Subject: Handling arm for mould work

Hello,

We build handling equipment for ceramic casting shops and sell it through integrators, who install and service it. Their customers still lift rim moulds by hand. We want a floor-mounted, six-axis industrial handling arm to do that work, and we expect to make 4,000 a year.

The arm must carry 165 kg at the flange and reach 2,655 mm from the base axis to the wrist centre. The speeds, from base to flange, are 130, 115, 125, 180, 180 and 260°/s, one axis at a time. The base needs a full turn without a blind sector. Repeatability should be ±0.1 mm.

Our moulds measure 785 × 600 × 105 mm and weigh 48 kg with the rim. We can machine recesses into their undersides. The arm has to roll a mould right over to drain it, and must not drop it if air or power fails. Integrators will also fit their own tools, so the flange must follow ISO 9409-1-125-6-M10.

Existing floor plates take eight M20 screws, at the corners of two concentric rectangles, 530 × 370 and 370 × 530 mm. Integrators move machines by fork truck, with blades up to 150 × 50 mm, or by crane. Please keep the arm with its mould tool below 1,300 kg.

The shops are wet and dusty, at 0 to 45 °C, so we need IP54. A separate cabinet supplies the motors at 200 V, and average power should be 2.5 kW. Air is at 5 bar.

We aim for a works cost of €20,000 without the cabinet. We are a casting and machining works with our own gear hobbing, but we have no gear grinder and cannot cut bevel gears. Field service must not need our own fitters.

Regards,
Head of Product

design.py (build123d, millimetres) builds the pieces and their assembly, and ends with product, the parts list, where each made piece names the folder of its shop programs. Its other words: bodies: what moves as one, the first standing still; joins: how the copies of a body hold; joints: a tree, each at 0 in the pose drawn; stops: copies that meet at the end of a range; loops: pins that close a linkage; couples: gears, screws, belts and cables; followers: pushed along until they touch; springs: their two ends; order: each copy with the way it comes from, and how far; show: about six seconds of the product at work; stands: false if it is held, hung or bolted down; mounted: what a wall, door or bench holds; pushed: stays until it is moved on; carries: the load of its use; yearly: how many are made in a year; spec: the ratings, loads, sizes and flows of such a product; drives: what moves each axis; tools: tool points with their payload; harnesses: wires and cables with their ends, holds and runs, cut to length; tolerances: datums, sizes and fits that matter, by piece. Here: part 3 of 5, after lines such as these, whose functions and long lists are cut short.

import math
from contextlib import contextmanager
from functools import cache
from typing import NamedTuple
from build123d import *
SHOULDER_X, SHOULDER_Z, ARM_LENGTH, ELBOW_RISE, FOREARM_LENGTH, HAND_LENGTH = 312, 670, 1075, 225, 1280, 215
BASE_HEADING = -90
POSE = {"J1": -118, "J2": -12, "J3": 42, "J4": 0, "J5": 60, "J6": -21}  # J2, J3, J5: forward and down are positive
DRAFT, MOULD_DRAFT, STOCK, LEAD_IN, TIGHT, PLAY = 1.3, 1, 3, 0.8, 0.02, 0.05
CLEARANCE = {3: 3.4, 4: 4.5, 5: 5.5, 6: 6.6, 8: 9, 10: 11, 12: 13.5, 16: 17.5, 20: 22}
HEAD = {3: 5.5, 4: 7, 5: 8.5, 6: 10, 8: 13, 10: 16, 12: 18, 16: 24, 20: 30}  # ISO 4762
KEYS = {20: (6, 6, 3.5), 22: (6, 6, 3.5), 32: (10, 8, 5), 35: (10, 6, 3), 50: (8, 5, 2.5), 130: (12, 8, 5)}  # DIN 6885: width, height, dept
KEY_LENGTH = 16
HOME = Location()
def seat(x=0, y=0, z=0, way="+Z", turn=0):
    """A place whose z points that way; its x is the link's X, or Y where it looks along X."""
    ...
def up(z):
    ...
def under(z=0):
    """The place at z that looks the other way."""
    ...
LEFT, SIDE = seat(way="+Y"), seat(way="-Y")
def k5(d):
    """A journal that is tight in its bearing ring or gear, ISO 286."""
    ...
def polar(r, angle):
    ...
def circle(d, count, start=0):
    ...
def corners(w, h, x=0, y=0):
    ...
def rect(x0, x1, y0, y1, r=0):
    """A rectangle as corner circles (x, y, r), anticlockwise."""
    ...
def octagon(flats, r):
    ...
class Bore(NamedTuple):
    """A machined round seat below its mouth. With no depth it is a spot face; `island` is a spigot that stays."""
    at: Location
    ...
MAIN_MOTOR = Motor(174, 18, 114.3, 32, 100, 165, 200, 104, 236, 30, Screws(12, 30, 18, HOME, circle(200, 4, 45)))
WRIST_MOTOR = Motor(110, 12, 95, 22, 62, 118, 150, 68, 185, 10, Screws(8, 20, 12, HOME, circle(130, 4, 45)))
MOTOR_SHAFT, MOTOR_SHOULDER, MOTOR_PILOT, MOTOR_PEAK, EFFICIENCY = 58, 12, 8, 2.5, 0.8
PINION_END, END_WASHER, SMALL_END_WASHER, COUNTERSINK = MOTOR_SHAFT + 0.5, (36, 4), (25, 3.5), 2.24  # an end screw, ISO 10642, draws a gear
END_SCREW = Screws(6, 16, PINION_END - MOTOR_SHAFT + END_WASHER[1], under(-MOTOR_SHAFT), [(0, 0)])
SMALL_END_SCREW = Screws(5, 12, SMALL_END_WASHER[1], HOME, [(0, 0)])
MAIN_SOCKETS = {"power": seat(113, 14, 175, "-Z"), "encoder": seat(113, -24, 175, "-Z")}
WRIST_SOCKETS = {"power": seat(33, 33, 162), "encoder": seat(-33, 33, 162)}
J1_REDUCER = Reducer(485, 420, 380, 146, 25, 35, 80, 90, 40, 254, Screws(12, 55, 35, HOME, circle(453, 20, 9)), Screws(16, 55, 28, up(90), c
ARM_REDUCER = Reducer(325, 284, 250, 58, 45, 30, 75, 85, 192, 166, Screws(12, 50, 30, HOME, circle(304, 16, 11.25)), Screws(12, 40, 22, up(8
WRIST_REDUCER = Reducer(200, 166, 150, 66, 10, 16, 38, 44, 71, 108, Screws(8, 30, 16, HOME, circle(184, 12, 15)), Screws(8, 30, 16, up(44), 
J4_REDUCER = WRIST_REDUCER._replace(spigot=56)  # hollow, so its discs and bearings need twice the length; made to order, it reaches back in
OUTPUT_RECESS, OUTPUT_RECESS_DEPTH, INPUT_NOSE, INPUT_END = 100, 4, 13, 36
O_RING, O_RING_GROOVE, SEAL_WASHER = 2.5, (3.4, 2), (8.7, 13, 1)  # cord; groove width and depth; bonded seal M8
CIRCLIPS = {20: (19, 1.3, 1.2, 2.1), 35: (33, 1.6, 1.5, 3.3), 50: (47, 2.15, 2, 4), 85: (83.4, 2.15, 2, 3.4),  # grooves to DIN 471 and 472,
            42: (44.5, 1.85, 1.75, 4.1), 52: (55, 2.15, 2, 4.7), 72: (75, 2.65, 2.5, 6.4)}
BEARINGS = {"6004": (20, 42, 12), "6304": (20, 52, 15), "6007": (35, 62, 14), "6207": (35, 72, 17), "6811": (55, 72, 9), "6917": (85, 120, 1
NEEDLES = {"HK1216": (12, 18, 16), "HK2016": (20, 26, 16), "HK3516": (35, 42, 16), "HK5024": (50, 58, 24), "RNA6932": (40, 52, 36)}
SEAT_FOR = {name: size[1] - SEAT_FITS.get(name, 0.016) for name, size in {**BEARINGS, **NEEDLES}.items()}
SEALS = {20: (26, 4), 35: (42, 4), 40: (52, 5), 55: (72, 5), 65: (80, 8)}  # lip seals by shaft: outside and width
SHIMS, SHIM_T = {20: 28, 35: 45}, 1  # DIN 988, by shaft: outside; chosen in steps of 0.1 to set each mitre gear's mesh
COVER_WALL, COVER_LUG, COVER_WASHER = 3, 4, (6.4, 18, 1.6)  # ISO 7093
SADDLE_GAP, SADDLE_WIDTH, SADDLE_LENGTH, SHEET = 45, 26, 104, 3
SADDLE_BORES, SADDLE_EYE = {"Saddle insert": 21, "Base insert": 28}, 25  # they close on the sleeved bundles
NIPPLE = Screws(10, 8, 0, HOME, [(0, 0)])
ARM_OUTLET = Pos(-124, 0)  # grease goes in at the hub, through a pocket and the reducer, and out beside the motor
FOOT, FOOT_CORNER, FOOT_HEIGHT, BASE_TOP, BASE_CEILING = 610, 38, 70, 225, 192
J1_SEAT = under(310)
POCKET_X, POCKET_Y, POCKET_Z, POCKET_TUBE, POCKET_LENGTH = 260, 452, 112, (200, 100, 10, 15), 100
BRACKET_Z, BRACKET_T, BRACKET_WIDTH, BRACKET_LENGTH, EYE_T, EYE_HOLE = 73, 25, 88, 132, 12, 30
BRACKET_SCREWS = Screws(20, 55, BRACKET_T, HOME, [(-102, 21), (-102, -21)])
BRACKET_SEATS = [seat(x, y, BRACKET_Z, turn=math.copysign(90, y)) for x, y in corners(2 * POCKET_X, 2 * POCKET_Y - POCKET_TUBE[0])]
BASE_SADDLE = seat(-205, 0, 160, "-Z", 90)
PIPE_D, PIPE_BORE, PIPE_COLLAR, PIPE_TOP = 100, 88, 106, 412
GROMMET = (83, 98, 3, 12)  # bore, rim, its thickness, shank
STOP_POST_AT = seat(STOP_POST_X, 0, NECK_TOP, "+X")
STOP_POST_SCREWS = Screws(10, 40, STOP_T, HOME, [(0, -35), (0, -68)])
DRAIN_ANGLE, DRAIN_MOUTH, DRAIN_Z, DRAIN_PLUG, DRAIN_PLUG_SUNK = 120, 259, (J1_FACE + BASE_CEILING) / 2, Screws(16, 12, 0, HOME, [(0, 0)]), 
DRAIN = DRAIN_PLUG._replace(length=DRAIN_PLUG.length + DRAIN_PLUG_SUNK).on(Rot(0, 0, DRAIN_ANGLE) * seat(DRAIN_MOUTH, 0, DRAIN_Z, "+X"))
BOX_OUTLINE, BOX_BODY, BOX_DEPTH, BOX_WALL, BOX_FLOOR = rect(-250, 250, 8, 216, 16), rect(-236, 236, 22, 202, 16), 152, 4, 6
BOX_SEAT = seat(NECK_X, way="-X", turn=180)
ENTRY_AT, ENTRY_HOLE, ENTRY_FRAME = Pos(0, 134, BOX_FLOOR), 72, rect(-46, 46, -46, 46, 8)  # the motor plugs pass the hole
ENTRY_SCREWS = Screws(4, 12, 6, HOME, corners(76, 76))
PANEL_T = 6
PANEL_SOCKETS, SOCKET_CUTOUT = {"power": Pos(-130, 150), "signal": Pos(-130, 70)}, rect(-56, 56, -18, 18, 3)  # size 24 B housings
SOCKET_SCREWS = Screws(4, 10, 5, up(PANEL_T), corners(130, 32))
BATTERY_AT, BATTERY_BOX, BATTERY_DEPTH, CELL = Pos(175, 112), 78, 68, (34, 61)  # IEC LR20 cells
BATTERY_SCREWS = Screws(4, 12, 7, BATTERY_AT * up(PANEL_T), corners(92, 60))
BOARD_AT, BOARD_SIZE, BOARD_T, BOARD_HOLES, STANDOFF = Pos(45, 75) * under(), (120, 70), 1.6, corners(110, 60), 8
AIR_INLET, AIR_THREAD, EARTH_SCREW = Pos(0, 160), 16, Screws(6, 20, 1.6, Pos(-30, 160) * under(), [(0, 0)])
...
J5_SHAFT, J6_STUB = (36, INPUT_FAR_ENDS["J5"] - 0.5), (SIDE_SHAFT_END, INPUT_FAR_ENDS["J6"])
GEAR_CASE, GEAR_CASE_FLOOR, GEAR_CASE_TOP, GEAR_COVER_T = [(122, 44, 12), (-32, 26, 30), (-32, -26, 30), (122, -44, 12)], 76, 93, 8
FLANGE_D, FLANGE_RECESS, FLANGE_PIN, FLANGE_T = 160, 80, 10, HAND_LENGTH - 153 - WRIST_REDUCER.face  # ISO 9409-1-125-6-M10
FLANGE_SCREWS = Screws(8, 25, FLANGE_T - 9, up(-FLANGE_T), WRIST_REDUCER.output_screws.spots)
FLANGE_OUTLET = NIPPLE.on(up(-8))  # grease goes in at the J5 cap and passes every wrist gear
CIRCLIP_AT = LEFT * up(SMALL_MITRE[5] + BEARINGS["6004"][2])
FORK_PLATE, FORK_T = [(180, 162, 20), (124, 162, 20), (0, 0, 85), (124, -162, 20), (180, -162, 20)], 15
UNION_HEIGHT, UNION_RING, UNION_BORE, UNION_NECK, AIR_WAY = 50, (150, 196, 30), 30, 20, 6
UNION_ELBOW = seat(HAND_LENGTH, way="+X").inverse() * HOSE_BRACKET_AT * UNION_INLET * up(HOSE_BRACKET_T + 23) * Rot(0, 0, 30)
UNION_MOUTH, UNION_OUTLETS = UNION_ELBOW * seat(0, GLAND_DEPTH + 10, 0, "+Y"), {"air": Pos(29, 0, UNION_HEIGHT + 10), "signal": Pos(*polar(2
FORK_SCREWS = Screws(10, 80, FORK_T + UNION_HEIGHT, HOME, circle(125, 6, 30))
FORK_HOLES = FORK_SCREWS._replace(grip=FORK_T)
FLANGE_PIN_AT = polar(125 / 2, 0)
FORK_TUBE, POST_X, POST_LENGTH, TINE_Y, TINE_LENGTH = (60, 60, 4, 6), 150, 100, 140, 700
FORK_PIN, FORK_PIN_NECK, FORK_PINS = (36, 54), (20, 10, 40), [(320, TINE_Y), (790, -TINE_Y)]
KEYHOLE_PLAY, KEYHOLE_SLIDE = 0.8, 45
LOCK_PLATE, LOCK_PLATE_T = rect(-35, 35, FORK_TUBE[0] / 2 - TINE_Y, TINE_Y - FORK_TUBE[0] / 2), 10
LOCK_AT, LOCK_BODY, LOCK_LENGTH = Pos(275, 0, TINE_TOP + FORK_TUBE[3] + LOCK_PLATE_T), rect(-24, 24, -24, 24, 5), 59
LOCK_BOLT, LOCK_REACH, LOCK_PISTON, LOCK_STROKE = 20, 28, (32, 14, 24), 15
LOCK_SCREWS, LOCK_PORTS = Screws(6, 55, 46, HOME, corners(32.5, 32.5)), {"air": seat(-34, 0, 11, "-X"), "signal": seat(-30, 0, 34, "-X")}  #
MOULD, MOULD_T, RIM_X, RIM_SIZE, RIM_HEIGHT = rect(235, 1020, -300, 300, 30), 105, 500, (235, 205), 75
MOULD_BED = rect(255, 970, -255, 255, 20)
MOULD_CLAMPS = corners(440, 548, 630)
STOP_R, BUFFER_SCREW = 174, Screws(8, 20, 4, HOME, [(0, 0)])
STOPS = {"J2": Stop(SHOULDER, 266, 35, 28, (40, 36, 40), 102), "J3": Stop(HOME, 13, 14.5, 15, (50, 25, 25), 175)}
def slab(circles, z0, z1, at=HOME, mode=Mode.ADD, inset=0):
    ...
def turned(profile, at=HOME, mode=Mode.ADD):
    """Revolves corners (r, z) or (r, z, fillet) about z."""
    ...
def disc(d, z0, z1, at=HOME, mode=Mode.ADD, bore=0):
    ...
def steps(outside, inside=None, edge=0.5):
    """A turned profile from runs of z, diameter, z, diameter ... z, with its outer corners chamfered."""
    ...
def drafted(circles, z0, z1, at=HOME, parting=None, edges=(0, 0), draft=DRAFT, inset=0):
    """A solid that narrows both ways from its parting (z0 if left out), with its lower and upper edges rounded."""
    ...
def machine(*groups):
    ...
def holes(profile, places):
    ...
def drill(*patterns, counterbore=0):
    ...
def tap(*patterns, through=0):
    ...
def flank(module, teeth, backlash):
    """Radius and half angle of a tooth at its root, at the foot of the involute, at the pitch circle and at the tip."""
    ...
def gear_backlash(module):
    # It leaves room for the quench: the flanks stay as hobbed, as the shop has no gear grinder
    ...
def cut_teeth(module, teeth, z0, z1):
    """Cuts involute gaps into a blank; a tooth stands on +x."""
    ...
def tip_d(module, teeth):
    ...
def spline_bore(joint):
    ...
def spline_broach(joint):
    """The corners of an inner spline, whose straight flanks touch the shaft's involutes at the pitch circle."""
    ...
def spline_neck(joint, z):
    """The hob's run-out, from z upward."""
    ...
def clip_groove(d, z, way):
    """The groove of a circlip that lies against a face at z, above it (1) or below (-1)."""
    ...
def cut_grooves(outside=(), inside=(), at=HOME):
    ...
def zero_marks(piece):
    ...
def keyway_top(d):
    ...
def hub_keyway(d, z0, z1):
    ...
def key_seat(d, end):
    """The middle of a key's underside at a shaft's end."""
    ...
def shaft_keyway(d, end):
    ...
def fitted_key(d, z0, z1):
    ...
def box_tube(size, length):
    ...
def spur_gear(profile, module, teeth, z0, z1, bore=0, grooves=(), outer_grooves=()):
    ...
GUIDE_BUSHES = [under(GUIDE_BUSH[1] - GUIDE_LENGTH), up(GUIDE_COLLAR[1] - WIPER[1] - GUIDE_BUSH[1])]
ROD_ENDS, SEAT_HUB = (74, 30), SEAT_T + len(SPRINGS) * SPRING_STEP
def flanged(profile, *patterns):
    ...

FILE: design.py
# The cartridge is screwed to the wrist housing; its flange centres the J4 reducer and stays clear of that recess's floor.
# The spacer between its bearings' inner rings is longer than the land between the outer rings by the shaft's end play.
CARTRIDGE_REAR, CARTRIDGE_FRONT, CARTRIDGE_PLAY, COUPLING_REAR = J4_FACE - OUTPUT_RECESS_DEPTH + 0.5, -LARGE_MITRE[5], 0.05, J4_FACE - 2
CARTRIDGE_LAND = (MITRE_BEARINGS["J5"] + BEARINGS["6007"][2], CARTRIDGE_FRONT - BEARINGS["6007"][2])
CARTRIDGE_PROFILE = steps((CARTRIDGE_REAR, OUTPUT_RECESS - PLAY, J4_FACE + 4, CARTRIDGE_PILOT - PLAY, J4_FACE + 32, 72, CARTRIDGE_FRONT),
                          (CARTRIDGE_REAR, 64, MITRE_BEARINGS["J5"] - 1, SEAT_FOR["6007"], CARTRIDGE_LAND[0] + CARTRIDGE_PLAY, 55, CARTRIDGE_LAND[1], SEAT_FOR["6007"], CARTRIDGE_FRONT))
J6_COLLAR, J6_SPLINE_END = MITRE_BEARINGS["J6"] + BEARINGS["6004"][2], J6_MITRE_SHAFT[0] + SPLINES["J6"][1]
J5_MITRE_PROFILE = steps((J5_MITRE_SHAFT[0], 60, MITRE_BEARINGS["J5"] - 2, 44, MITRE_BEARINGS["J5"], k5(35), J5_MITRE_SHAFT[1]),
                         (J5_MITRE_SHAFT[0], SEAT_FOR["6004"], J6_COLLAR, 36, J6_COLLAR + 4, SHAFTS["J5"].bore, MITRE_NEEDLES, SEAT_FOR["HK2016"], J5_MITRE_SHAFT[1]))
J6_MITRE_PROFILE = steps((J6_MITRE_SHAFT[0], tip_d(SPLINE_MODULE, SPLINES["J6"][0]), J6_SPLINE_END + SPLINE_NECK, k5(20), J6_COLLAR, 24, J6_COLLAR + 3, 20, J6_MITRE_SHAFT[1]))
J6_MITRE_GROOVES = [spline_neck("J6", J6_SPLINE_END), clip_groove(20, MITRE_BEARINGS["J6"], -1), clip_groove(20, -SMALL_MITRE[5], -1)]
COUPLING_PROFILES = {  # J5's spigot also clamps the J6 mitre shaft's bearing
    "J5": steps((COUPLING_REAR, 41, J5_MITRE_SHAFT[0] - COUPLING_SCREWS.grip, 60, J5_MITRE_SHAFT[0], 42 - PLAY, MITRE_BEARINGS["J6"]),
                (COUPLING_REAR, spline_bore("J5"), SHAFTS["J5"].front, 36, MITRE_BEARINGS["J6"])),
    "J6": steps((J6_SPLINE_END - J6_COUPLING_LENGTH, 24, J6_SPLINE_END), (J6_SPLINE_END - J6_COUPLING_LENGTH, spline_bore("J6"), J6_SPLINE_END), 1)}
# A cross shaft is located by its inner bearing, between a shoulder and a circlip; the spacer backs the outer bearing's inner ring.
SPACER_LENGTH, CARTRIDGE_SPACER_LENGTH = BOSS_END - SMALL_MITRE[5] - 2 * BEARINGS["6004"][2], CARTRIDGE_LAND[1] - CARTRIDGE_LAND[0]
SPACER_PROFILE = steps((0, 26, SPACER_LENGTH), (0, 20.1, SPACER_LENGTH))
CARTRIDGE_SPACER_PROFILE = steps((0, 42, CARTRIDGE_SPACER_LENGTH), (0, 35.1, CARTRIDGE_SPACER_LENGTH))
IDLER_PROFILE = steps((GEAR_CASE_FLOOR + 0.2, 28, SIDE_GEAR_Y, tip_d(SIDE_MODULE, SIDE_TEETH[1]), SIDE_GEAR_Y + SIDE_WIDTH, 28, GEAR_CASE_TOP - 0.2), (GEAR_CASE_FLOOR + 0.2, SEAT_FOR["HK1216"], GEAR_CASE_TOP - 0.2))
J5_SHAFT_PROFILE = steps((J5_SHAFT[0], k5(LARGE_MITRE[3]), LARGE_MITRE[5], 42, -J5_SEAT.position.Y - INPUT_END, k5(20), J5_SHAFT[1]))
J6_STUB_PROFILE = steps((J6_STUB[0], k5(20), J6_STUB[1]))
J5_CAP_PROFILE = [(0, J5_CAP_HEIGHT - 10), (60, J5_CAP_HEIGHT - 10), (76, 11), (83, 11), (83, 1), (84, 0), (99, 0), (100, 1), (100, J5_CAP_T - 1), (99, J5_CAP_T), (84, J5_CAP_T),
                  (76, J5_CAP_HEIGHT - 4), (72, J5_CAP_HEIGHT), (0, J5_CAP_HEIGHT)]
J5_CAP_SCREWS = J5_CASE_SCREWS._replace(at=HOME, grip=J5_CAP_T)
FLANGE_PROFILE = steps((-FLANGE_T - 3, OUTPUT_RECESS - PLAY, -FLANGE_T, FLANGE_D, 0), (-FLANGE_T - 3, 0, -8, FLANGE_RECESS, 0), LEAD_IN)


def side_gear_profile(teeth):
    return steps((SIDE_SHAFT_END, k5(20), BOSS_END, 26, SIDE_GEAR_Y, tip_d(SIDE_MODULE, teeth), SIDE_GEAR_Y + SIDE_WIDTH))


def side_gear(teeth):
    """A spur gear cut on its own cross shaft."""
    with BuildPart() as part:
        turned(side_gear_profile(teeth))
        cut_teeth(SIDE_MODULE, teeth, SIDE_GEAR_Y, SIDE_GEAR_Y + SIDE_WIDTH)
        shaft_keyway(20, under(SIDE_SHAFT_END))
        tap(SMALL_END_SCREW.on(under(SIDE_SHAFT_END)))
    return part.part


def make_cross_gear():
    return side_gear(SIDE_TEETH[0])


def make_drive_gear():
    return side_gear(SIDE_TEETH[2])


def make_idler_gear():
    return spur_gear(IDLER_PROFILE, SIDE_MODULE, SIDE_TEETH[1], SIDE_GEAR_Y, SIDE_GEAR_Y + SIDE_WIDTH)


def make_bearing_cartridge():
    with BuildPart() as part:
        turned(CARTRIDGE_PROFILE)
        drill(CARTRIDGE_SCREWS, counterbore=5)
    return part.part


def make_cartridge_spacer():
    return flanged(CARTRIDGE_SPACER_PROFILE)


def make_j5_mitre_shaft():
    with BuildPart() as part:
        turned(J5_MITRE_PROFILE)
        shaft_keyway(LARGE_MITRE[3], up(J5_MITRE_SHAFT[1]))
        tap(COUPLING_SCREWS)
    return part.part


def make_j6_mitre_shaft():
    with BuildPart() as part:
        turned(J6_MITRE_PROFILE)
        cut_grooves(J6_MITRE_GROOVES)
        cut_teeth(SPLINE_MODULE, SPLINES["J6"][0], J6_MITRE_SHAFT[0], J6_SPLINE_END)
        shaft_keyway(SMALL_MITRE[3], up(J6_MITRE_SHAFT[1]))
        tap(SMALL_END_SCREW.on(up(J6_MITRE_SHAFT[1])))
    return part.part


def coupling(joint, *patterns):
    with BuildPart() as part:
        turned(COUPLING_PROFILES[joint])
        with BuildSketch(up(CARTRIDGE_REAR)):
            Polygon(*spline_broach(joint), align=None)
        extrude(amount=-CARTRIDGE_REAR, mode=Mode.SUBTRACT)
        drill(*patterns)
    return part.part


def make_j5_coupling():
    return coupling("J5", COUPLING_SCREWS)


def make_j6_coupling():
    return coupling("J6")


def make_bearing_spacer():
    return flanged(SPACER_PROFILE)


def make_j5_input_shaft():
    with BuildPart() as part:
        turned(J5_SHAFT_PROFILE)
        shaft_keyway(LARGE_MITRE[3], under(J5_SHAFT[0]))
        shaft_keyway(20, up(J5_SHAFT[1]))
        tap(SMALL_END_SCREW.on(up(J5_SHAFT[1])))
    return part.part


def make_j6_input_shaft():
    with BuildPart() as part:
        turned(J6_STUB_PROFILE)
        shaft_keyway(20, under(J6_STUB[0]))
        shaft_keyway(20, up(J6_STUB[1]))
        tap(SMALL_END_SCREW.on(under(J6_STUB[0])), SMALL_END_SCREW.on(up(J6_STUB[1])))
    return part.part


def make_j5_cap():
    with BuildPart() as part:
        turned(J5_CAP_PROFILE)
        drill(J5_CAP_SCREWS)
        tap(NIPPLE.on(up(J5_CAP_HEIGHT)))
    return part.part


def make_tool_flange():
    with BuildPart() as part:
        turned(list(dict.fromkeys(FLANGE_PROFILE)))
        drill(FLANGE_SCREWS, counterbore=10)
        tap(FLANGE_OUTLET)
        zero_marks("Tool flange")
        holes(steps((-FLANGE_T - 1, FORK_SCREWS.d, 1)), FORK_SCREWS.places())
        disc(FLANGE_PIN, -FLANGE_T, 0, Pos(*FLANGE_PIN_AT), Mode.SUBTRACT)
    return part.part


# ================================================================ mould fork
def make_fork_plate():
    with BuildPart() as part:
        slab(FORK_PLATE, 0, FORK_T)
        disc(FLANGE_RECESS, 0, FORK_T, mode=Mode.SUBTRACT)
        disc(FLANGE_PIN + 0.1, 0, FORK_T, Pos(*FLANGE_PIN_AT), Mode.SUBTRACT)
        drill(FORK_HOLES)
    return part.part


def make_lock_plate():
    with BuildPart() as part:
        slab(LOCK_PLATE, 0, LOCK_PLATE_T)
        disc(LOCK_BOLT + 1, 0, LOCK_PLATE_T, mode=Mode.SUBTRACT)
        tap(LOCK_SCREWS.on(up(LOCK_PLATE_T)))
    return part.part


def make_fork_post():
    return box_tube(FORK_TUBE, POST_LENGTH)


def make_fork_tine():
    return box_tube(FORK_TUBE, TINE_LENGTH)


FORK_PIN_PROFILE = [(0, 0), (FORK_PIN[0] / 2 - 3, 0), (FORK_PIN[0] / 2, 3), (FORK_PIN[0] / 2, FORK_PIN[1] - 8), (FORK_PIN[0] / 4, FORK_PIN[1]), (0, FORK_PIN[1])]  # the foot is bevelled for its weld


def make_fork_pin():
    with BuildPart() as part:
        turned(FORK_PIN_PROFILE)
        cut_grooves([FORK_PIN_NECK])
    return part.part


# ================================================================ bought parts
def hexagon(flats):
    return [(x, y, 0) for x, y in circle(flats / math.cos(math.pi / 6), 6)]


def make_screw(d, length):
    r, head = d / 2, HEAD[d] / 2
    with BuildPart() as part:
        turned([(0, -length), (r - 0.5, -length), (r, 0.5 - length), (r, 0), (head, 0), (head, 0.9 * d), (head - 0.1 * d, d), (0, d)])
        slab(hexagon(0.8 * d), 0.45 * d, d, mode=Mode.SUBTRACT)
    return part.part


def make_ring(bore, d, width):
    with BuildPart() as part:
        disc(d, 0, width, bore=bore)
    return part.part


def make_bearing_ring(name, inner):
    """The balls are a band on the inner ring, which runs in the outer ring's groove"""
    bore, d, width = BEARINGS[name]
    gap = 0 if inner else PLAY
    race = (bore + d) / 2 + 2 * gap
    track = (0, race, width / 4 - gap, race + width / 3, 3 * width / 4 + gap, race, width)
    return flanged(steps(track, (0, bore, width), 99) if inner else steps((0, d, width), track, 99))


def make_needle_bearing(name):
    bore, d, width = NEEDLES[name]
    return make_ring(bore + PLAY, d, width)


def make_lip_seal(d, outside, width):
    """A U section, whose lip touches the shaft."""
    with BuildPart() as part:
        turned([(d / 2 + 0.5, 0), (outside / 2 + 0.1, 0), (outside / 2 + 0.1, width), (outside / 2 - 1, width), (outside / 2 - 1, 1.2), (d / 2 + 1.3, 1.2), (d / 2 + 1, width), (d / 2, width - 0.8)])
    return part.part


def make_end_washer(d, thickness, s):
    r, head = CLEARANCE[s.d] / 2, COUNTERSINK * s.d / 2
    with BuildPart() as part:
        turned([(r, 0), (d / 2, 0), (d / 2, thickness), (head, thickness), (r, thickness - head + r)])
    return part.part


def make_end_screw(s):
    r, head = s.d / 2, COUNTERSINK * s.d / 2
    with BuildPart() as part:
        turned([(0, -s.length), (0.8 * r, -s.length), (r, 0.2 * r - s.length), (r, r - head), (head, 0), (0, 0)])
        slab(hexagon(s.d - 2), -0.44 * s.d, 0, mode=Mode.SUBTRACT)
    return part.part


def o_ring_bore(spigot):
    return spigot - 2 * O_RING_GROOVE[1]


def o_ring_groove(spigot, z):
    disc(spigot + 1, z - O_RING_GROOVE[0] / 2, z + O_RING_GROOVE[0] / 2, mode=Mode.SUBTRACT, bore=o_ring_bore(spigot))


def face_groove(size, z):
    middle, (width, depth) = o_ring_bore(size) + O_RING, O_RING_GROOVE
    disc(middle + width, z - depth, z, mode=Mode.SUBTRACT, bore=middle - width)


def make_o_ring(spigot):
    with BuildPart() as part:
        Torus((o_ring_bore(spigot) + O_RING) / 2, O_RING / 2)
    return part.part


def make_key(d):
    with BuildPart() as part:
        with BuildSketch():
            SlotOverall(KEY_LENGTH, KEYS[d][0])
        extrude(amount=KEYS[d][1])
    return part.part


def rotor_profile(m, gap=0):
    r = m.shaft / 2 + gap
    return [(0, -MOTOR_SHAFT), (r - LEAD_IN, -MOTOR_SHAFT), (r, LEAD_IN - MOTOR_SHAFT), (r, m.flange + 12 - gap), (m.rotor / 2 + 10 * gap, m.flange + 12 - gap), (m.rotor / 2 + 10 * gap, m.stator_end - 12 + gap),
            (r, m.stator_end - 12 + gap), (r, m.brake_end + 10 + 20 * gap), (0, m.brake_end + 10 + 20 * gap)]


def motor_sockets(sockets, sizes):
    for at, d in zip(sockets.values(), sizes):
        disc(d, -12, 0, at)


def make_stator(m):
    half = m.square / 2
    with BuildPart() as part:
        slab(rect(-half, half, -half, half, m.square // 11), 0, m.flange)
        slab(octagon(m.square, 6), m.flange, m.stator_end)
        turned(steps((-MOTOR_PILOT, m.pilot - 0.02, 2)))
        o_ring_groove(m.pilot, -MOTOR_PILOT / 2)
        turned(rotor_profile(m, PLAY), mode=Mode.SUBTRACT)
        drill(m.screws)
    return part.part


def make_rotor(m):
    with BuildPart() as part:
        turned(rotor_profile(m))
        disc(m.shaft + 8, -MOTOR_SHOULDER, -MOTOR_PILOT - 1)
        fitted_key(m.shaft, 2 - MOTOR_SHAFT, -20)
        tap(END_SCREW)
    return part.part


def make_brake(m):
    with BuildPart() as part:
        slab(octagon(m.square - 2, 6), m.stator_end, m.brake_end)
        if m is WRIST_MOTOR:
            motor_sockets(WRIST_SOCKETS, (17, 12))
        else:
            slab(rect(m.square / 2 - 8, 136, -34, 36, 5), m.brake_end - 16, m.brake_end - 1)
            motor_sockets(MAIN_SOCKETS, (40, 12))
        turned(rotor_profile(m, PLAY), mode=Mode.SUBTRACT)
    return part.part


def make_encoder(m):
    with BuildPart() as part:
        add(drafted(octagon(m.cap, 10), m.brake_end, m.cap_end, edges=(0, 5), draft=3))
        turned(rotor_profile(m, PLAY), mode=Mode.SUBTRACT)
    return part.part


def carrier_profile(r, gap=0):
    """The output carrier, with the band of its discs between the two main bearings."""
    outer, band = (r.output_d - r.play) / 2 + gap, (r.output_d + r.body_d) / 4 + gap
    return [(0, -r.spigot), (outer, -r.spigot), (outer, 2 - gap), (band, 2 - gap), (band, r.body_end - 16 + gap), (outer, r.body_end - 16 + gap), (outer, r.face), (0, r.face)]


def input_profile(r, z0, z1, gap=0):
    return steps((z0, r.input_d + 2 * gap, 4 - gap, r.input_d + 12 + 2 * gap, 24 + gap, r.input_d + 2 * gap, z1), edge=99)


def make_reducer_case(r):
    with BuildPart() as part:
        turned(steps((-r.spigot, r.body_d - r.play, 0, r.flange_d, r.flange, r.body_d - r.play, r.body_end)))
        turned(carrier_profile(r, PLAY), mode=Mode.SUBTRACT)
        o_ring_groove(r.body_d, r.seal_z)
        drill(r.case_screws)
    return part.part


OUTPUT_THREADS = WRIST_REDUCER.output_screws._replace(length=34)


def make_reducer_output(r, through=None):
    with BuildPart() as part:
        turned(carrier_profile(r))
        turned(input_profile(r, -r.spigot, r.face, PLAY), mode=Mode.SUBTRACT)
        if r.grease_ways:
            holes(steps((-r.spigot - 1, r.grease_ways[1], r.face + 1)), [Pos(x, y) for x, y in circle(r.grease_ways[0], 3)])
        else:
            disc(OUTPUT_RECESS, r.face - OUTPUT_RECESS_DEPTH, r.face, mode=Mode.SUBTRACT)
        face_groove(r.face_seal, r.face)
        if through:
            drill(through._replace(grip=through.grip - SEAL_WASHER[2]), counterbore=11)
        else:
            tap(OUTPUT_THREADS if r.output_screws is WRIST_REDUCER.output_screws else r.output_screws)
    return part.part


def make_reducer_input(r, nose, bore, fit):
    with BuildPart() as part:
        turned(input_profile(r, -nose, INPUT_END))
        machine([Bore(under(-nose), bore + fit, nose + INPUT_END, LEAD_IN)])
        hub_keyway(bore, -nose, INPUT_END)
    return part.part


def make_j4_input():
    d = SHAFTS["J4"].d
    with BuildPart() as part:
        add(make_reducer_input(J4_REDUCER, J4_REDUCER.spigot + 3, d, TIGHT))
        turned(steps((J4_HUB_COLLAR, J4_REDUCER.input_d, INPUT_END), (J4_HUB_COLLAR, 38, J4_HUB_SEAL, SEALS[35][0], INPUT_END)))
        disc(2 * keyway_top(d) + 1, J4_HUB_COLLAR - KEYWAY_RUN_OUT, J4_HUB_COLLAR, mode=Mode.SUBTRACT)
    return part.part


def make_j1_input():
    shoulder = J1_SEAT.position.Z - J1_GEAR_Z
    with BuildPart() as part:
        turned(input_profile(J1_REDUCER, shoulder, INPUT_END))
        disc(k5(SLEEVE_D), J1_SEAT.position.Z - TABLE_CEILING - 18, shoulder)
        fitted_key(SLEEVE_D, shoulder - J1_WIDTH, shoulder - 2)
        disc(PIPE_COLLAR + 4, -100, 100, mode=Mode.SUBTRACT)
    return part.part


def mitre_front(module, teeth, face, *_):
    """How far a mitre gear's front face lies from the apex."""
    pitch, slope = module * teeth / 2, math.sqrt(0.5)
    return (pitch + 2 * module * slope) * (1 - face * slope / pitch)

def make_mitre_gear(module, teeth, face, bore, hub, back, set_screws=()):
    """A catalogue straight bevel gear, 1:1, apex at the origin; bought, as the shop has no bevel generator."""
    pitch, slope = module * teeth / 2, math.sqrt(0.5)
    toe = 1 - face * slope / pitch
    tip, heel = (pitch + module * slope, pitch - module * slope), (pitch - 2 * module * slope, pitch + 2 * module * slope)
    rows = [polar(r, 180 * slope / teeth - a) for r, a in flank(module, teeth / slope, 2 * gear_backlash(module))]
    rows.append((rows[-1][0] + module / 2, rows[-1][1] + module / 4))
    gap = [(x - pitch / slope, y) for x, y in rows]
    sections = []
    for size in (1.15, toe - 0.15):
        one, other = ([(x * size, side * y * size) for x, y in gap] for side in (1, -1))
        with BuildSketch(Plane((pitch * size, 0, pitch * size), (1, 0, -1), (1, 0, 1))) as section:
            with BuildLine():
                Polyline(one[1], one[0], other[0], other[1])
                ThreePointArc(*one[1:4])
                ThreePointArc(*other[1:4])
                Polyline(one[3], one[4], other[4], other[3])
            make_face()
        sections.append(section.sketch)
    with BuildPart() as cutter:
        loft(sections, ruled=True)
    with BuildPart() as part:
        inner = (bore + TIGHT / 2) / 2  # the middle of H7
        turned([(inner, heel[1] * toe), (heel[0] * toe, heel[1] * toe), (tip[0] * toe, tip[1] * toe), tip, heel, (hub / 2, heel[1]), (hub / 2, back - SHIM_T), (inner, back - SHIM_T)])
        add([cutter.part.rotate(Axis.Z, 360 * (k + 0.25) / teeth) for k in range(teeth)], mode=Mode.SUBTRACT)
        hub_keyway(bore, 0, back)
        for at in set_screws:
            disc(SET_SCREW.d, -1, (hub - bore) / 2, at, Mode.SUBTRACT)
    return part.part


def make_nut(d, flats, height):
    with BuildPart() as part:
        slab(hexagon(flats), 0, height)
        disc(d, 0, height, mode=Mode.SUBTRACT)
    return part.part


def make_grease_nipple():
    with BuildPart() as part:
        turned(steps((-NIPPLE.length, NIPPLE.d, 1, 5, 9, 6.5, 13)))
        slab(hexagon(12), 0, 5)
    return part.part


def make_grub(s):
    """A headless screw with a hexagon socket: a plug or a set screw."""
    with BuildPart() as part:
        turned(steps((-s.length, s.d, 0)))
        slab(hexagon(s.d / 2), -s.length / 2, 0, mode=Mode.SUBTRACT)
    return part.part


def make_circlip(size):
    d, width, thickness, section = CIRCLIPS[size]
    bore = d - 2 * section * (d > size)
    with BuildPart() as part:
        disc(bore + 2 * section, 0, thickness, bore=bore)
        slab(rect(-d, 0, -d / 8, d / 8) if d > size else rect(-d, 0, -1, 1), 0, width, mode=Mode.SUBTRACT)
        if d > size:
            holes(steps((-1, 2.5, width + 1)), [Pos(*polar((d - section) / 2, a)) for a in (-157, 157)])
    return part.part


def make_pipe_grommet():
    bore, rim, thickness, shank = GROMMET
    with BuildPart() as part:
        turned([(bore / 2, -shank), (PIPE_BORE / 2 + PLAY, -shank), (PIPE_BORE / 2 + PLAY, 0), (rim / 2, 0), (rim / 2, thickness, 1), (bore / 2, thickness, 5)])
    return part.part


def make_saddle_insert(*eyes):
    with BuildPart() as part:
        slab(rect(-SADDLE_GAP / 2, SADDLE_GAP / 2, 0, SADDLE_GAP + 1, SHEET), -SADDLE_WIDTH / 2, SADDLE_WIDTH / 2, SIDE)
        for side in (SIDE, Rot(0, 0, 180) * SIDE):
            slab(rect(-SADDLE_GAP / 2 - SHEET, SADDLE_GAP / 2 + SHEET, SHEET, SADDLE_GAP + SHEET, 2 * SHEET), SADDLE_WIDTH / 2, SADDLE_WIDTH / 2 + SHEET, side)
        for x, z, bore in eyes:
            disc(bore, -SADDLE_WIDTH, SADDLE_WIDTH, Pos(x, 0, z) * SIDE, Mode.SUBTRACT)
    return part.part


def make_cable_entry():
    with BuildPart() as part:
        slab(ENTRY_FRAME, 0, ENTRY_SCREWS.grip)
        disc(ENTRY_HOLE - 1, -20, 0)
        disc(SADDLE_BORES["Base insert"], -20, ENTRY_SCREWS.grip, mode=Mode.SUBTRACT)
        drill(ENTRY_SCREWS)
    return part.part


def make_buffer(length, height, thickness):
    with BuildPart() as part:
        slab(rect(-length / 2, length / 2, -height / 2, height / 2, 3), 0, thickness)
        drill(BUFFER_SCREW, counterbore=thickness)
    return part.part


def make_cable_clip(kind):
    bore, eye = CLIP_BORES[kind], Pos(*CLIP_EYES[kind]) * SIDE
    with BuildPart() as part:
        slab([(-7, 0, 0), (10, 0, 0), (18, 8, 0), (14, 8, 0), (9, 3, 0), (-7, 3, 0)], -6, 6, SIDE)
        disc(bore + 4, -6, 6, eye)
        disc(bore, -6, 6, eye, Mode.SUBTRACT)
        drill(CLIP_SCREW)
    return part.part


def conduit_gland(mouth):
    """A fitting that grips the conduit at its mouth; hose and cable are connected on its floor."""
    disc(GLAND_D, -14, 0, mouth)
    turned(steps((-GLAND_DEPTH - 10, AIR_WAY, -GLAND_DEPTH, 24, -10, HOSE_D, 0), edge=99), mouth, Mode.SUBTRACT)


def make_union_hub():
    bore, _, width = UNION_RING
    with BuildPart() as part:
        turned(steps((-5, FLANGE_RECESS - PLAY, 0, FLANGE_D, (UNION_HEIGHT - width) / 2, bore, (UNION_HEIGHT + width) / 2, FLANGE_D, UNION_HEIGHT), (-5, UNION_BORE, UNION_HEIGHT)))
        for at in UNION_OUTLETS.values():
            disc(14, -10, 0, at)
        disc(AIR_WAY, -UNION_HEIGHT / 2 - 14, 0, UNION_OUTLETS["air"], Mode.SUBTRACT)
        disc(AIR_WAY + 1, UNION_OUTLETS["air"].position.X - 4, bore / 2, seat(0, 0, UNION_HEIGHT / 2, "+X"), Mode.SUBTRACT)
        drill(FORK_SCREWS)
        disc(FLANGE_PIN + 0.1, 0, 13, Pos(*FLANGE_PIN_AT), Mode.SUBTRACT)
        disc(FLANGE_PIN, UNION_HEIGHT - 12, UNION_HEIGHT, Pos(*FLANGE_PIN_AT), Mode.SUBTRACT)
    return part.part


def make_union_ring():
    (bore, d, width), middle = UNION_RING, up(UNION_HEIGHT / 2)
    with BuildPart() as part:
        disc(d, PLAY - width / 2, width / 2 - PLAY, middle)
        turned(steps((-82, UNION_NECK, -16, 32, 16)), UNION_ELBOW)
        disc(30, -GLAND_DEPTH - 10, 0, UNION_MOUTH)
        disc(bore + 2 * PLAY, -width, width, middle, Mode.SUBTRACT)
        disc(bore + 2 * AIR_WAY, -4, 4, middle, Mode.SUBTRACT)
        disc(AIR_WAY + 1, -80, 4, UNION_ELBOW, Mode.SUBTRACT)
        conduit_gland(UNION_MOUTH)
    return part.part


def make_lock_cylinder():
    d, front, back = LOCK_PISTON
    with BuildPart() as part:
        slab(LOCK_BODY, 0, LOCK_LENGTH)
        for at in LOCK_PORTS.values():
            disc(14, -12, 0, at)
        turned(steps((0, LOCK_BOLT + PLAY, front - 7, d - 2, front, d + PLAY, back + LOCK_STROKE), edge=99), mode=Mode.SUBTRACT)
        disc(AIR_WAY - 0.5, -22, 0, LOCK_PORTS["air"], Mode.SUBTRACT)
        disc(3, back, LOCK_LENGTH, mode=Mode.SUBTRACT)  # vents the spring's room
        drill(LOCK_SCREWS, counterbore=LOCK_LENGTH)
    return part.part


def make_lock_bolt():
    d, front, back = LOCK_PISTON
    with BuildPart() as part:
        turned(steps((-LOCK_REACH, LOCK_BOLT, back), edge=2))
        disc(d, front, back)
    return part.part


def make_panel_socket():
    with BuildPart() as part:
        slab(rect(-70, 70, -22, 22, 4), PANEL_T, PANEL_T + SOCKET_SCREWS.grip)
        slab(SOCKET_CUTOUT, -12, 30, inset=0.5)
        slab(SOCKET_CUTOUT, 16, 30, mode=Mode.SUBTRACT, inset=2.5)
        drill(SOCKET_SCREWS)
    return part.part


CELL_SPOTS = corners(CELL[0] + 2, CELL[0] + 2)


def make_battery_box(lid):
    half = BATTERY_BOX / 2
    with BuildPart() as part:
        slab(rect(-half - 14, half + 14, -half - 4, half + 4, 8), *((PANEL_T + 3, PANEL_T + 7) if lid else (PANEL_T, PANEL_T + 3)))
        if not lid:
            slab(rect(-half, half, -half, half, 20), PANEL_T + 3 - BATTERY_DEPTH, PANEL_T)
            for x, y in CELL_SPOTS:
                disc(CELL[0] + 0.4, PANEL_T + 3 - CELL[1], PANEL_T + 3, Pos(x, y), Mode.SUBTRACT)
        drill(BATTERY_SCREWS.seen_from(BATTERY_AT))
    return part.part


def make_standoff():
    with BuildPart() as part:
        slab(hexagon(5.5), 0, STANDOFF)
        disc(3, -5, 0)
        disc(3, STANDOFF - 6, STANDOFF, mode=Mode.SUBTRACT)
    return part.part


def make_junction_board():
    with BuildPart() as part:
        slab(rect(-BOARD_SIZE[0] / 2, BOARD_SIZE[0] / 2, -BOARD_SIZE[1] / 2, BOARD_SIZE[1] / 2), 0, BOARD_T)
        holes(steps((-1, 3.2, BOARD_T + 1)), [Pos(x, y) for x, y in BOARD_HOLES])
    return part.part


def make_air_inlet():
    with BuildPart() as part:
        disc(AIR_THREAD, -14, 22)
        slab(hexagon(19), PANEL_T, PANEL_T + 8)
        disc(6, -14, 22, mode=Mode.SUBTRACT)
    return part.part


VALVE_INLETS = {"air": seat(102, -30, 36, "+X"), "signal": seat(102, -58, 36, "+X")}


def make_valve_box():
    top = VALVE_LID_SCREWS.at.position.Z
    with BuildPart() as part:
        slab(VALVE_BOX, 0, top)
        slab(VALVE_BOX, 3, top, mode=Mode.SUBTRACT, inset=3)
        for x, y in VALVE_LID_SCREWS.spots:
            disc(14, 0, top, Pos(x, y))
        slab(rect(40, 100, -68, 68, 3), 3, 60)
        for at in VALVE_INLETS.values():
            disc(14, 0, 10, at)
        conduit_gland(HOSE_OUTLET * up(10))
        disc(AIR_WAY, -GLAND_DEPTH, 10, VALVE_INLETS["air"], Mode.SUBTRACT)
        disc(8, -36, 54, seat(HOSE_OUTLET.position.X - GLAND_DEPTH, 0, 36, "+Y"), Mode.SUBTRACT)
        drill(VALVE_BOX_SCREWS)
        tap(VALVE_LID_SCREWS)
    return part.part


def make_valve_box_lid():
    with BuildPart() as part:
        add(drafted(VALVE_BOX, 0, VALVE_LID_SCREWS.grip, VALVE_LID_SCREWS.at, edges=(0, 2)))
        drill(VALVE_LID_SCREWS)
    return part.part


def make_rim_mould():
    """The load: a mould half with a freshly cast rim on it; z points down from its top."""
    with BuildPart() as part:
        add([drafted(MOULD, 25, MOULD_T, parting=MOULD_T, edges=(10, 0), draft=4), drafted(MOULD_BED, 0, 25, parting=25, edges=(6, 0), draft=4)])
        add(drafted(rect(RIM_X + 150, RIM_X + 440, -85, 85, 30), -35, 0, parting=0, edges=(12, 0), draft=8))
        with BuildSketch(Pos(RIM_X, 0)):
            Ellipse(*RIM_SIZE)
        extrude(amount=-RIM_HEIGHT)
        with BuildSketch(Pos(RIM_X, 0, MOULD_T)):
            Ellipse(RIM_SIZE[0] - 48, RIM_SIZE[1] - 48)
        extrude(amount=-MOULD_T - RIM_HEIGHT, mode=Mode.SUBTRACT)
        fillet(part.edges().group_by(Axis.Z)[0], 16)
        (neck, collar, head), wide, deep = FORK_PIN_NECK, FORK_PIN[0] + 2, FORK_PIN[1] + 3
        for at in (seat(x, y, MOULD_T, "-Z") for x, y in FORK_PINS):
            turned(steps((0, wide, collar + 1, neck + 2, head - KEYHOLE_PLAY, wide, deep), edge=99), at, Mode.SUBTRACT)
            disc(wide + 2, 0, deep, at * Pos(-KEYHOLE_SLIDE, 0), Mode.SUBTRACT)
            for width, *span in ((wide - 0.5, 0, collar + 1), (neck + 1.5, 0, deep), (wide - 0.5, head - KEYHOLE_PLAY, deep)):
                slab(rect(-KEYHOLE_SLIDE, 0, -width / 2, width / 2), *span, at, Mode.SUBTRACT)
        disc(LOCK_BOLT + 2, MOULD_T - LOCK_STROKE, MOULD_T, Pos(LOCK_AT.position.X, 0), Mode.SUBTRACT)
        for x, y in MOULD_CLAMPS:
            slab(rect(-35, 35, -20, 20, 3), 15, 32, Pos(x, y))
            slab(hexagon(19), 7, 15, Pos(x, y))
        disc(75, -40, 0, Pos(RIM_X + 370, 0), Mode.SUBTRACT)
    return part.part


# ================================================================ the links in their pose
BASE = Rot(0, 0, BASE_HEADING)
TURRET = BASE * Rot(0, 0, POSE["J1"])
ARM = TURRET * SHOULDER * Rot(0, POSE["J2"], 0)
ELBOW = ARM * up(ARM_LENGTH) * Rot(0, POSE["J3"], 0)
FOREARM = ELBOW * FOREARM_AXIS
WRIST = ELBOW * Pos(FOREARM_LENGTH, 0, ELBOW_RISE) * Rot(POSE["J4"], 0, 0)
HAND = WRIST * Rot(0, POSE["J5"], 0)
TOOL = HAND * seat(HAND_LENGTH, way="+X", turn=POSE["J6"])
UNION, FORK = HAND * seat(HAND_LENGTH, way="+X"), TOOL * up(UNION_HEIGHT)
PANEL = BASE * BOX_SEAT * up(BOX_DEPTH)


def point(place, x=0, y=0, z=0):
    return (place * Pos(x, y, z)).position


def toward(place, x=0, y=0, z=1):
    return (point(place, x, y, z) - place.position).normalized()


PIVOT, EYE = point(TURRET, PIVOT_X, BALANCER_Y, PIVOT_Z), point(ARM, -CRANK, BALANCER_Y)
CAN = Plane(PIVOT, toward(TURRET * LEFT), EYE - PIVOT).location
ROD = CAN * up((EYE - PIVOT).length - EYE_NECK)
SPRING_START = (EYE - PIVOT).length - EYE_NECK - ROD_LENGTH - SEAT_HUB + SEAT_T
SPRING_LENGTH = CAN_MOUTH + PLATE_FLOOR - SPRING_START
MOTORS = {"J1": TURRET * J1_MOTOR, "J2": TURRET * J2_MOTOR, "J3": ELBOW * J3_MOTOR, **{j: ELBOW * at for j, at in WRIST_MOTORS.items()}}
SADDLES = {"base": BASE * BASE_SADDLE, "turret": TURRET * TURRET_SADDLE, "shoulder": ARM * ARM_SADDLES[0], "arm": ARM * ARM_SADDLES[1], "elbow": ELBOW * LOOP_PLATE_AT * ELBOW_SADDLE}

# ================================================================ fitting: each copy's place, body, joins and step
PLACES, BODIES, JOINS, ORDER = {}, {"base": []}, [], [[]]


def copy_of(piece, body, at):
    PLACES.setdefault(piece, []).append(at)
    BODIES.setdefault(body, []).append(name := f"{piece}-{len(PLACES[piece])}")
    return name


def step(names, way=None, travel=60, **words):
    ORDER[-1].append({"put": names, **({"from": way, "travel": travel} if way else {}), **words})


def put(piece, body, at, way=1, travel=60, **joins):
    """Fits a copy: from above (1) or below (-1) along its own z, from a direction, or as the first (0)."""
    name = copy_of(piece, body, at)
    step([name], way if isinstance(way, Vector) else way and toward(at) * way, travel)
    JOINS.extend([name, other, how] for how, other in joins.items())
    return name


@contextmanager
def group(name, way, travel, **words):
    ORDER.append([])
    yield
    built = ORDER.pop()
    ORDER[-1].append({"group": name, "steps": built})
    step([f"@{name}"], way, travel, **words)


def screw(s, frame, body, aside=None, lift=2):
    """Drives a pattern home; `aside` is the way its screws come where something stands over them."""
    step([copy_of(f"Cap screw M{s.d}x{s.length}", body, frame * at) for at in s.places(s.grip)], path=[toward(frame * s.at) * (s.length + lift), *([aside * 150] if aside else [])])


def screw_with_washers(s, frame, body, aside=None):
    step([copy_of("Cover washer", body, frame * at) for at in s.places(COVER_LUG)], path=[toward(frame * s.at) * s.length, *([aside * 150] if aside else [])])
    screw(s, frame, body, aside)


def screw_round_neck(s, frame, body, washer=None):
    for x, y in s.spots:
        outward = toward(frame * s.at, x, y, 0)
        if washer:
            step([copy_of(washer[0], body, frame * s.at * Pos(x, y, washer[1]))], path=[toward(frame * s.at) * s.length, outward * 150])
        screw(s._replace(spots=[(x, y)]), frame, body, outward)


def grease_port(piece, body, at):
    put(piece, body, at, 1, 20)


def o_ring(spigot, body, at):
    step([copy_of(f"O-ring {round(o_ring_bore(spigot))}", body, at)], -toward(at), 90)


def face_seal(r, body, at):
    o_ring(r.face_seal, body, at * under(r.face - O_RING_GROOVE[1] + O_RING / 2))


def bearing(name, at, shaft, housing, way=1, travel=40):
    """shaft, housing: each ring's body, and the copy that it is tight on; a ring without one floats."""
    rings = [copy_of(f"Bearing {name} {ring} ring", body, at) for ring, (body, _) in (("inner", shaft), ("outer", housing))]
    JOINS.extend([ring, holder, "press"] for ring, (_, holder) in zip(rings, (shaft, housing)) if holder)
    step(rings, toward(at) * way, travel)


def circlip(d, body, at, holder):
    put(f"Circlip {d}", body, at, snap=holder)


def end_screw(body, at, path=None):
    """A small end washer on the face `at`, and its screw."""
    for piece, z in (("Small end washer", 0), ("Small end screw", SMALL_END_WASHER[1])):
        step([copy_of(piece, body, at * up(z))], path=path or [toward(at) * 30])


def mitre(size, body, at, shaft, end):
    """Shim, key and mitre gear on a shaft's end, and the screws that keep them there; the gear's apex is at `at`."""
    *_, bore, _, back = {"Small": SMALL_MITRE, "Large": LARGE_MITRE}[size]
    put(f"Shim {bore}", body, at * under(back))
    key(bore, body, end, shaft)
    put(f"{size} mitre gear", body, at, -1)
    if size == "Small":
        end_screw(body, at * under(mitre_front(*SMALL_MITRE)))
    else:
        for tip in SET_SCREW_TIPS:
            put("Set screw", body, at * tip * up(SET_SCREW.length), 1, 20)


def buffers(joint, frame, body):
    for at in STOPS[joint].buffer_seats:
        put(f"{joint} buffer", body, frame * at, OUT)
        screw(BUFFER_SCREW, frame * at, body, lift=STOPS[joint].buffer[2])


def key(d, body, end, shaft, **words):
    name = copy_of(f"Key {KEYS[d][0]}x{KEYS[d][1]}", body, key_seat(d, end))
    JOINS.append([name, shaft, "press"])
    step([name], None if words else toward(end), 18, **words)


def motor(joint, body, turn=0):
    size, m = ("Main", MAIN_MOTOR) if joint < "J4" else ("Wrist", WRIST_MOTOR)
    at, rotor = MOTORS[joint], MOTORS[joint] * Rot(0, 0, turn)
    with group(f"{joint} motor", toward(at), 260):
        parts = [copy_of(f"{size} motor {part}", body, at) for part in ("stator", "brake", "encoder")]
        step(parts + [copy_of(f"{size} motor rotor", f"{joint} rotor", rotor)])
        o_ring(m.pilot, body, at * up(-MOTOR_PILOT / 2))
        if joint in PINIONS:
            for piece, z in ((f"{joint} pinion", 0), ("End washer", PINION_END), ("End screw", PINION_END + END_WASHER[1])):
                put(piece, f"{joint} rotor", rotor * under(-z))
    screw(m.screws, at, body)


def reducer(joint, r, case, output, drive, way, travel=150):
    """case, output, drive: each part's piece, body and place."""
    with group(f"{joint} reducer", toward(case[2]) * way, travel):
        step([copy_of(*case), copy_of(*output), hub := copy_of(*drive)])
        o_ring(r.body_d, case[1], case[2] * up(r.seal_z))
        face_seal(r, *output[1:])
        if joint in INPUT_SHAFTS:
            at, (start, end), size = INPUT_SHAFTS[joint]
            with group(f"{joint} input", -toward(at), 90):
                shaft = put(f"{joint} input shaft", drive[1], at, 0, press=hub)
                key(20, drive[1], at * up(end), shaft)
                mitre(size, drive[1], at, shaft, at * under(start))
            end_screw(drive[1], at * up(INPUT_FAR_ENDS[joint]))


def cross_bearings(gear, body, at, link, *housings):
    bearing("6004", at * up(SMALL_MITRE[5]), (body, f"{gear}-1"), (link, housings[0]))
    circlip(42, link, at * LEFT.inverse() * CIRCLIP_AT, housings[0])
    put("Bearing spacer", body, at * up(SMALL_MITRE[5] + BEARINGS["6004"][2]))
    bearing("6004", at * up(BOSS_END - BEARINGS["6004"][2]), (body, f"{gear}-1"), (link, housings[-1]))


def cross_shaft(gear, body, at, mouth):
    """A gear on its shaft from outside, while an anvil backs the inner rings; its key, mitre gear and end screw from inside, through the housing's mouth."""
    shaft, path = put(gear, body, at, 1, 80), [toward(at) * -24, mouth * 120]
    step([copy_of("Shim 20", body, at * under(SMALL_MITRE[5]))], path=path)
    key(20, body, at * under(SIDE_SHAFT_END), shaft, path=path)
    step([copy_of("Small mitre gear", body, at)], path=path)
    end_screw(body, at * under(mitre_front(*SMALL_MITRE)), path)


DRIVE_TURN, IDLER_TURN = -POSE["J5"] * SIDE_TEETH[0] / SIDE_TEETH[2], (180 + POSE["J5"] * SIDE_TEETH[0]) / SIDE_TEETH[1]  # J5 rolls the side gears on the cross gear
INPUT_SHAFTS = {"J5": (WRIST * SIDE, J5_SHAFT, "Large"), "J6": (HAND * seat(DRIVE_X, way="+X", turn=-DRIVE_TURN), J6_STUB, "Small")}
UP, OUT, FORWARD = Vector(0, 0, 1), toward(TURRET * LEFT), toward(FOREARM)

# Base and its fork pockets, MAG welded
put("Base", "base", BASE, 0)
for k, place in enumerate(BASE * at for at in BRACKET_SEATS):
    with group(f"pocket {k + 1}", toward(place, 1, 0, 0), 150):
        bracket = put("Pocket bracket", "base", place, 0)
        put("Fork pocket", "base", place * Pos(POCKET_TUBE[0] / 2, POCKET_LENGTH / 2, POCKET_Z - BRACKET_Z) * SIDE, toward(place, 1, 0, 0), weld=bracket)
        plate = put("Pocket plate", "base", place * seat(-EYE_T, 0, BRACKET_T, "+X"), UP, 90, weld=bracket)
        eye = put("Lifting eye", "base", place * Pos(-EYE_T, EYE_T / 2, BRACKET_T) * SIDE, UP, 90, weld=bracket)
        JOINS.extend([[plate, f"Fork pocket-{k + 1}", "weld"], [eye, plate, "weld"]])
    screw(BRACKET_SCREWS, place, "base")

# J1, with the base on a stand: its screws go in from below
put("Cable pipe", "base", BASE, press="Base-1")
with group("turret", UP, 260):
    put("Turret", "turret", TURRET, 0)
    put("Pipe seal", "turret", TURRET * up(TABLE_CEILING + 19), -1, 120, press="Turret-1")
    with group("J1 reducer", -UP, 150):
        step([copy_of("J1 reducer case", "turret", TURRET * J1_SEAT), copy_of("J1 reducer output", "base", BASE * J1_SEAT), copy_of("J1 reducer input", "J1 centre gear", TURRET * J1_SEAT)])
        o_ring(J1_REDUCER.body_d, "turret", TURRET * J1_SEAT * up(J1_REDUCER.seal_z))
        face_seal(J1_REDUCER, "base", BASE * J1_SEAT)
        put("Centre gear", "J1 centre gear", TURRET * up(J1_GEAR_Z), press="J1 reducer input-1")
        bearing("6826", TURRET * up(TABLE_CEILING), ("J1 centre gear", "J1 reducer input-1"), ("turret", "Turret-1"))
    screw(J1_REDUCER.case_screws, TURRET * J1_SEAT, "turret")
screw(J1_REDUCER.output_screws, BASE * J1_SEAT, "base")
grease_port("Drain plug", "base", BASE * DRAIN.at * up(-DRAIN_PLUG_SUNK))
put("Stop post", "base", BASE * STOP_POST_AT)
screw(STOP_POST_SCREWS, BASE * STOP_POST_AT, "base")
put("Swing stop", "swing stop", TURRET * SWING_AT * up(0.5))
put("Swing pin", "turret", TURRET * SWING_AT, 1, 70, press="Turret-1")
put("Harness hanger", "turret", TURRET * HANGER_AT)
screw(HANGER_SCREWS, TURRET * HANGER_AT, "turret")
motor("J1", "turret", 180 / J1_TEETH[0])
for port, place in J1_PORTS.items():
    grease_port(port, "turret", TURRET * place)
for place in (up(PIPE_TOP), under(BASE_CEILING)):
    put("Pipe grommet", "base", BASE * place, 1, 20, press="Cable pipe-1")
CLIP_COPIES = {}
for name, place in CLIPS.items():
    CLIP_COPIES[name] = put(CLIP_KINDS[name], "turret", TURRET * place)
    screw(CLIP_SCREW, TURRET * place, "turret")

# J2 and the lower arm
AT_J2 = TURRET * SHOULDER * J2_SEAT
reducer("J2", ARM_REDUCER, ("Arm reducer case", "turret", AT_J2), ("Arm reducer output", "lower arm", ARM * J2_SEAT), ("Arm reducer input", "J2 rotor", MOTORS["J2"] * under(-MOTOR_GAP)), 1)
screw(ARM_REDUCER.case_screws, AT_J2, "turret")
buffers("J2", TURRET, "turret")
put("Lower arm", "lower arm", ARM, OUT, 150)
screw(ARM_REDUCER.output_screws, ARM * J2_SEAT, "lower arm")
motor("J2", "turret")

with group("balancer", None, 0, path=[toward(CAN) * -120, UP * 400]):
    put("Balancer front plate", "balancer", CAN, 0)
    with group("rod guide", toward(CAN), 150):
        put("Rod guide", "balancer", CAN * GUIDE_SCREWS.at, 0)
        for place in GUIDE_BUSHES:
            put("Guide bush", "balancer", CAN * GUIDE_SCREWS.at * place, 1, 70, press="Rod guide-1")
    screw(GUIDE_SCREWS, CAN, "balancer")
    put("Rod wiper", "balancer", CAN * GUIDE_SCREWS.at * up(GUIDE_COLLAR[1] - WIPER[1]), press="Rod guide-1")
    put("Balancer rod", "balancer rod", ROD, 1, 560)
    put("Rod eye", "balancer rod", AT_EYE := Plane(EYE, toward(CAN), OUT).location, toward(CAN))
    put("Needle bearing RNA6932", "balancer rod", AT_EYE * up(-NEEDLES["RNA6932"][2] / 2), press="Rod eye-1")
    for side in (HOME, under()):
        put("Lip seal 40", "balancer rod", AT_EYE * side * up(NEEDLES["RNA6932"][2] / 2), press="Rod eye-1")
    for coil in SPRINGS:
        put(coil, "balancer", CAN * up(SPRING_START + SPRING_RISE[coil]), -1, 500)
    put("Spring seat", "balancer rod", ROD * up(-ROD_LENGTH), -1)
    put("Rod nut", "balancer rod", ROD * under(-ROD_LENGTH - SEAT_HUB))
    put("Balancer can", "balancer", CAN, -1, 500)
    screw(CAN_SCREWS, CAN, "balancer")
    for place in CAN_PIVOTS:
        put("Needle bearing HK5024", "balancer", CAN * place * up(-25), press="Balancer can-1")
for place in PIVOT_SEATS:
    put("Thrust washer", "turret", TURRET * place * under(-PIVOT_EAR), UP, 110)
    put("Pivot pin", "turret", TURRET * place, 1, 80)
    screw(PIN_SCREWS, TURRET * place, "turret")
    grease_port("Grease nipple", "turret", TURRET * place * PIN_NIPPLE.at)
put("Rod pin", "lower arm", ARM * ROD_PIN_SEAT, 1, 140)
screw(PIN_SCREWS, ARM * ROD_PIN_SEAT, "lower arm")
grease_port("Grease nipple", "lower arm", ARM * ROD_PIN_SEAT * PIN_NIPPLE.at)
put("Balancer rear cover", "balancer", CAN * CAN_COVER_SCREWS.at)
screw(CAN_COVER_SCREWS, CAN, "balancer")

# J3 and the elbow housing
with group("elbow", -OUT, 200):
    put("Elbow housing", "forearm", ELBOW, 0)
    reducer("J3", ARM_REDUCER, ("Arm reducer case", "forearm", ELBOW * J3_SEAT), ("Arm reducer output", "lower arm", ARM * HUB_SEATS[1]), ("Arm reducer input", "J3 rotor", ELBOW * J3_SEAT), 1)
    screw(ARM_REDUCER.case_screws, ELBOW * J3_SEAT, "forearm")
    buffers("J3", ELBOW, "forearm")
screw(ARM_REDUCER.output_screws, ARM * HUB_SEATS[1], "lower arm")
for place in HUB_SEATS:
    for port, spot in HUB_PORTS.items():
        grease_port(port, "lower arm", ARM * place * spot)
motor("J3", "forearm")
for link, place in (("turret", MOTORS["J2"] * ARM_OUTLET), ("forearm", MOTORS["J3"] * ARM_OUTLET), ("forearm", ELBOW * ELBOW_OUTLET.at)):
    grease_port("Grease plug", link, place)
grease_port("Grease nipple", "forearm", ELBOW * ELBOW_INLET.at)

# Forearm and wrist
SHAFT_AT = {j: FOREARM * up(s.rear) for j, s in SHAFTS.items()}
AXIAL, BACKWARD = WRIST * seat(way="+X"), WRIST * seat(way="-X")
with group("forearm", FORWARD, 200):
    put("Forearm", "forearm", FOREARM, 0)
    put("Lip seal 65", "forearm", FOREARM * under(ROOT_RECESS + SEALS[65][1]), press="Forearm-1")
    reducer("J4", J4_REDUCER, ("J4 reducer case", "forearm", FOREARM * J4_SEAT), ("J4 reducer output", "wrist", AXIAL * up(J4_FACE - J4_REDUCER.face)), ("J4 reducer input", "J4 shaft", FOREARM * J4_SEAT), 1)
    screw(J4_CASE_SCREWS, FOREARM * J4_SEAT, "forearm")
    with group("shafts", -FORWARD, 950):
        for j, s in SHAFTS.items():
            body, place, piece = f"{j} shaft", SHAFT_AT[j], f"{j} drive {'tube' if s.bore else 'shaft'}"
            with group(body, -FORWARD, 950):
                shaft = put(piece, body, place, 0)
                if s.needles:
                    put(f"Needle bearing {s.needles}", body, place * up(s.length - NEEDLE_SEAT), press=shaft)
                    put(f"Lip seal {NEEDLES[s.needles][0]}", body, place * up(s.length - NEEDLE_SEAT + NEEDLES[s.needles][2]), press=shaft)
            if s.bearing:
                put(f"Lip seal {s.d}", housing[0], tube[1] * under(SEAL_SEAT), press=tube[0])
            put(f"Circlip {s.d}", body, FOREARM * up(s.bearing_span[1]), -1, snap=shaft)
            if s.bearing:
                bearing(s.bearing, FOREARM * up(s.bearing_span[0]), (body, shaft), housing, -1, 60)
                circlip(BEARINGS[s.bearing][1], housing[0], FOREARM * under(s.bearing_span[0]), housing[1])
            key(s.d, body, place * under(SHAFT_NOSE), shaft, path=[FORWARD * -30])
            housing, tube = (body, put(f"{j} wheel", body, FOREARM * up(WHEEL_X[j]), -1, 80, press=shaft)), (shaft, place)
            circlip(s.d, body, place * under(SHAFT_NOSE), shaft)
            if not s.bearing:
                bearing("6917", FOREARM * up(J4_BEARING_X), housing, ("forearm", None), 1, 850)
                put("Circlip 85", body, FOREARM * up(J4_BEARING_END), 1, 850, snap=housing[1])
                key(s.d, body, place * up(s.length), shaft)
    put("Lip seal 35", "J4 shaft", FOREARM * J4_SEAT * up(J4_HUB_SEAL), press="J4 reducer input-1")
screw_round_neck(FOREARM_SCREWS, FOREARM, "forearm", ("Forearm washer", FOREARM_FLANGE_T))
for j in WHEEL_X:
    motor(j, "forearm", 135)
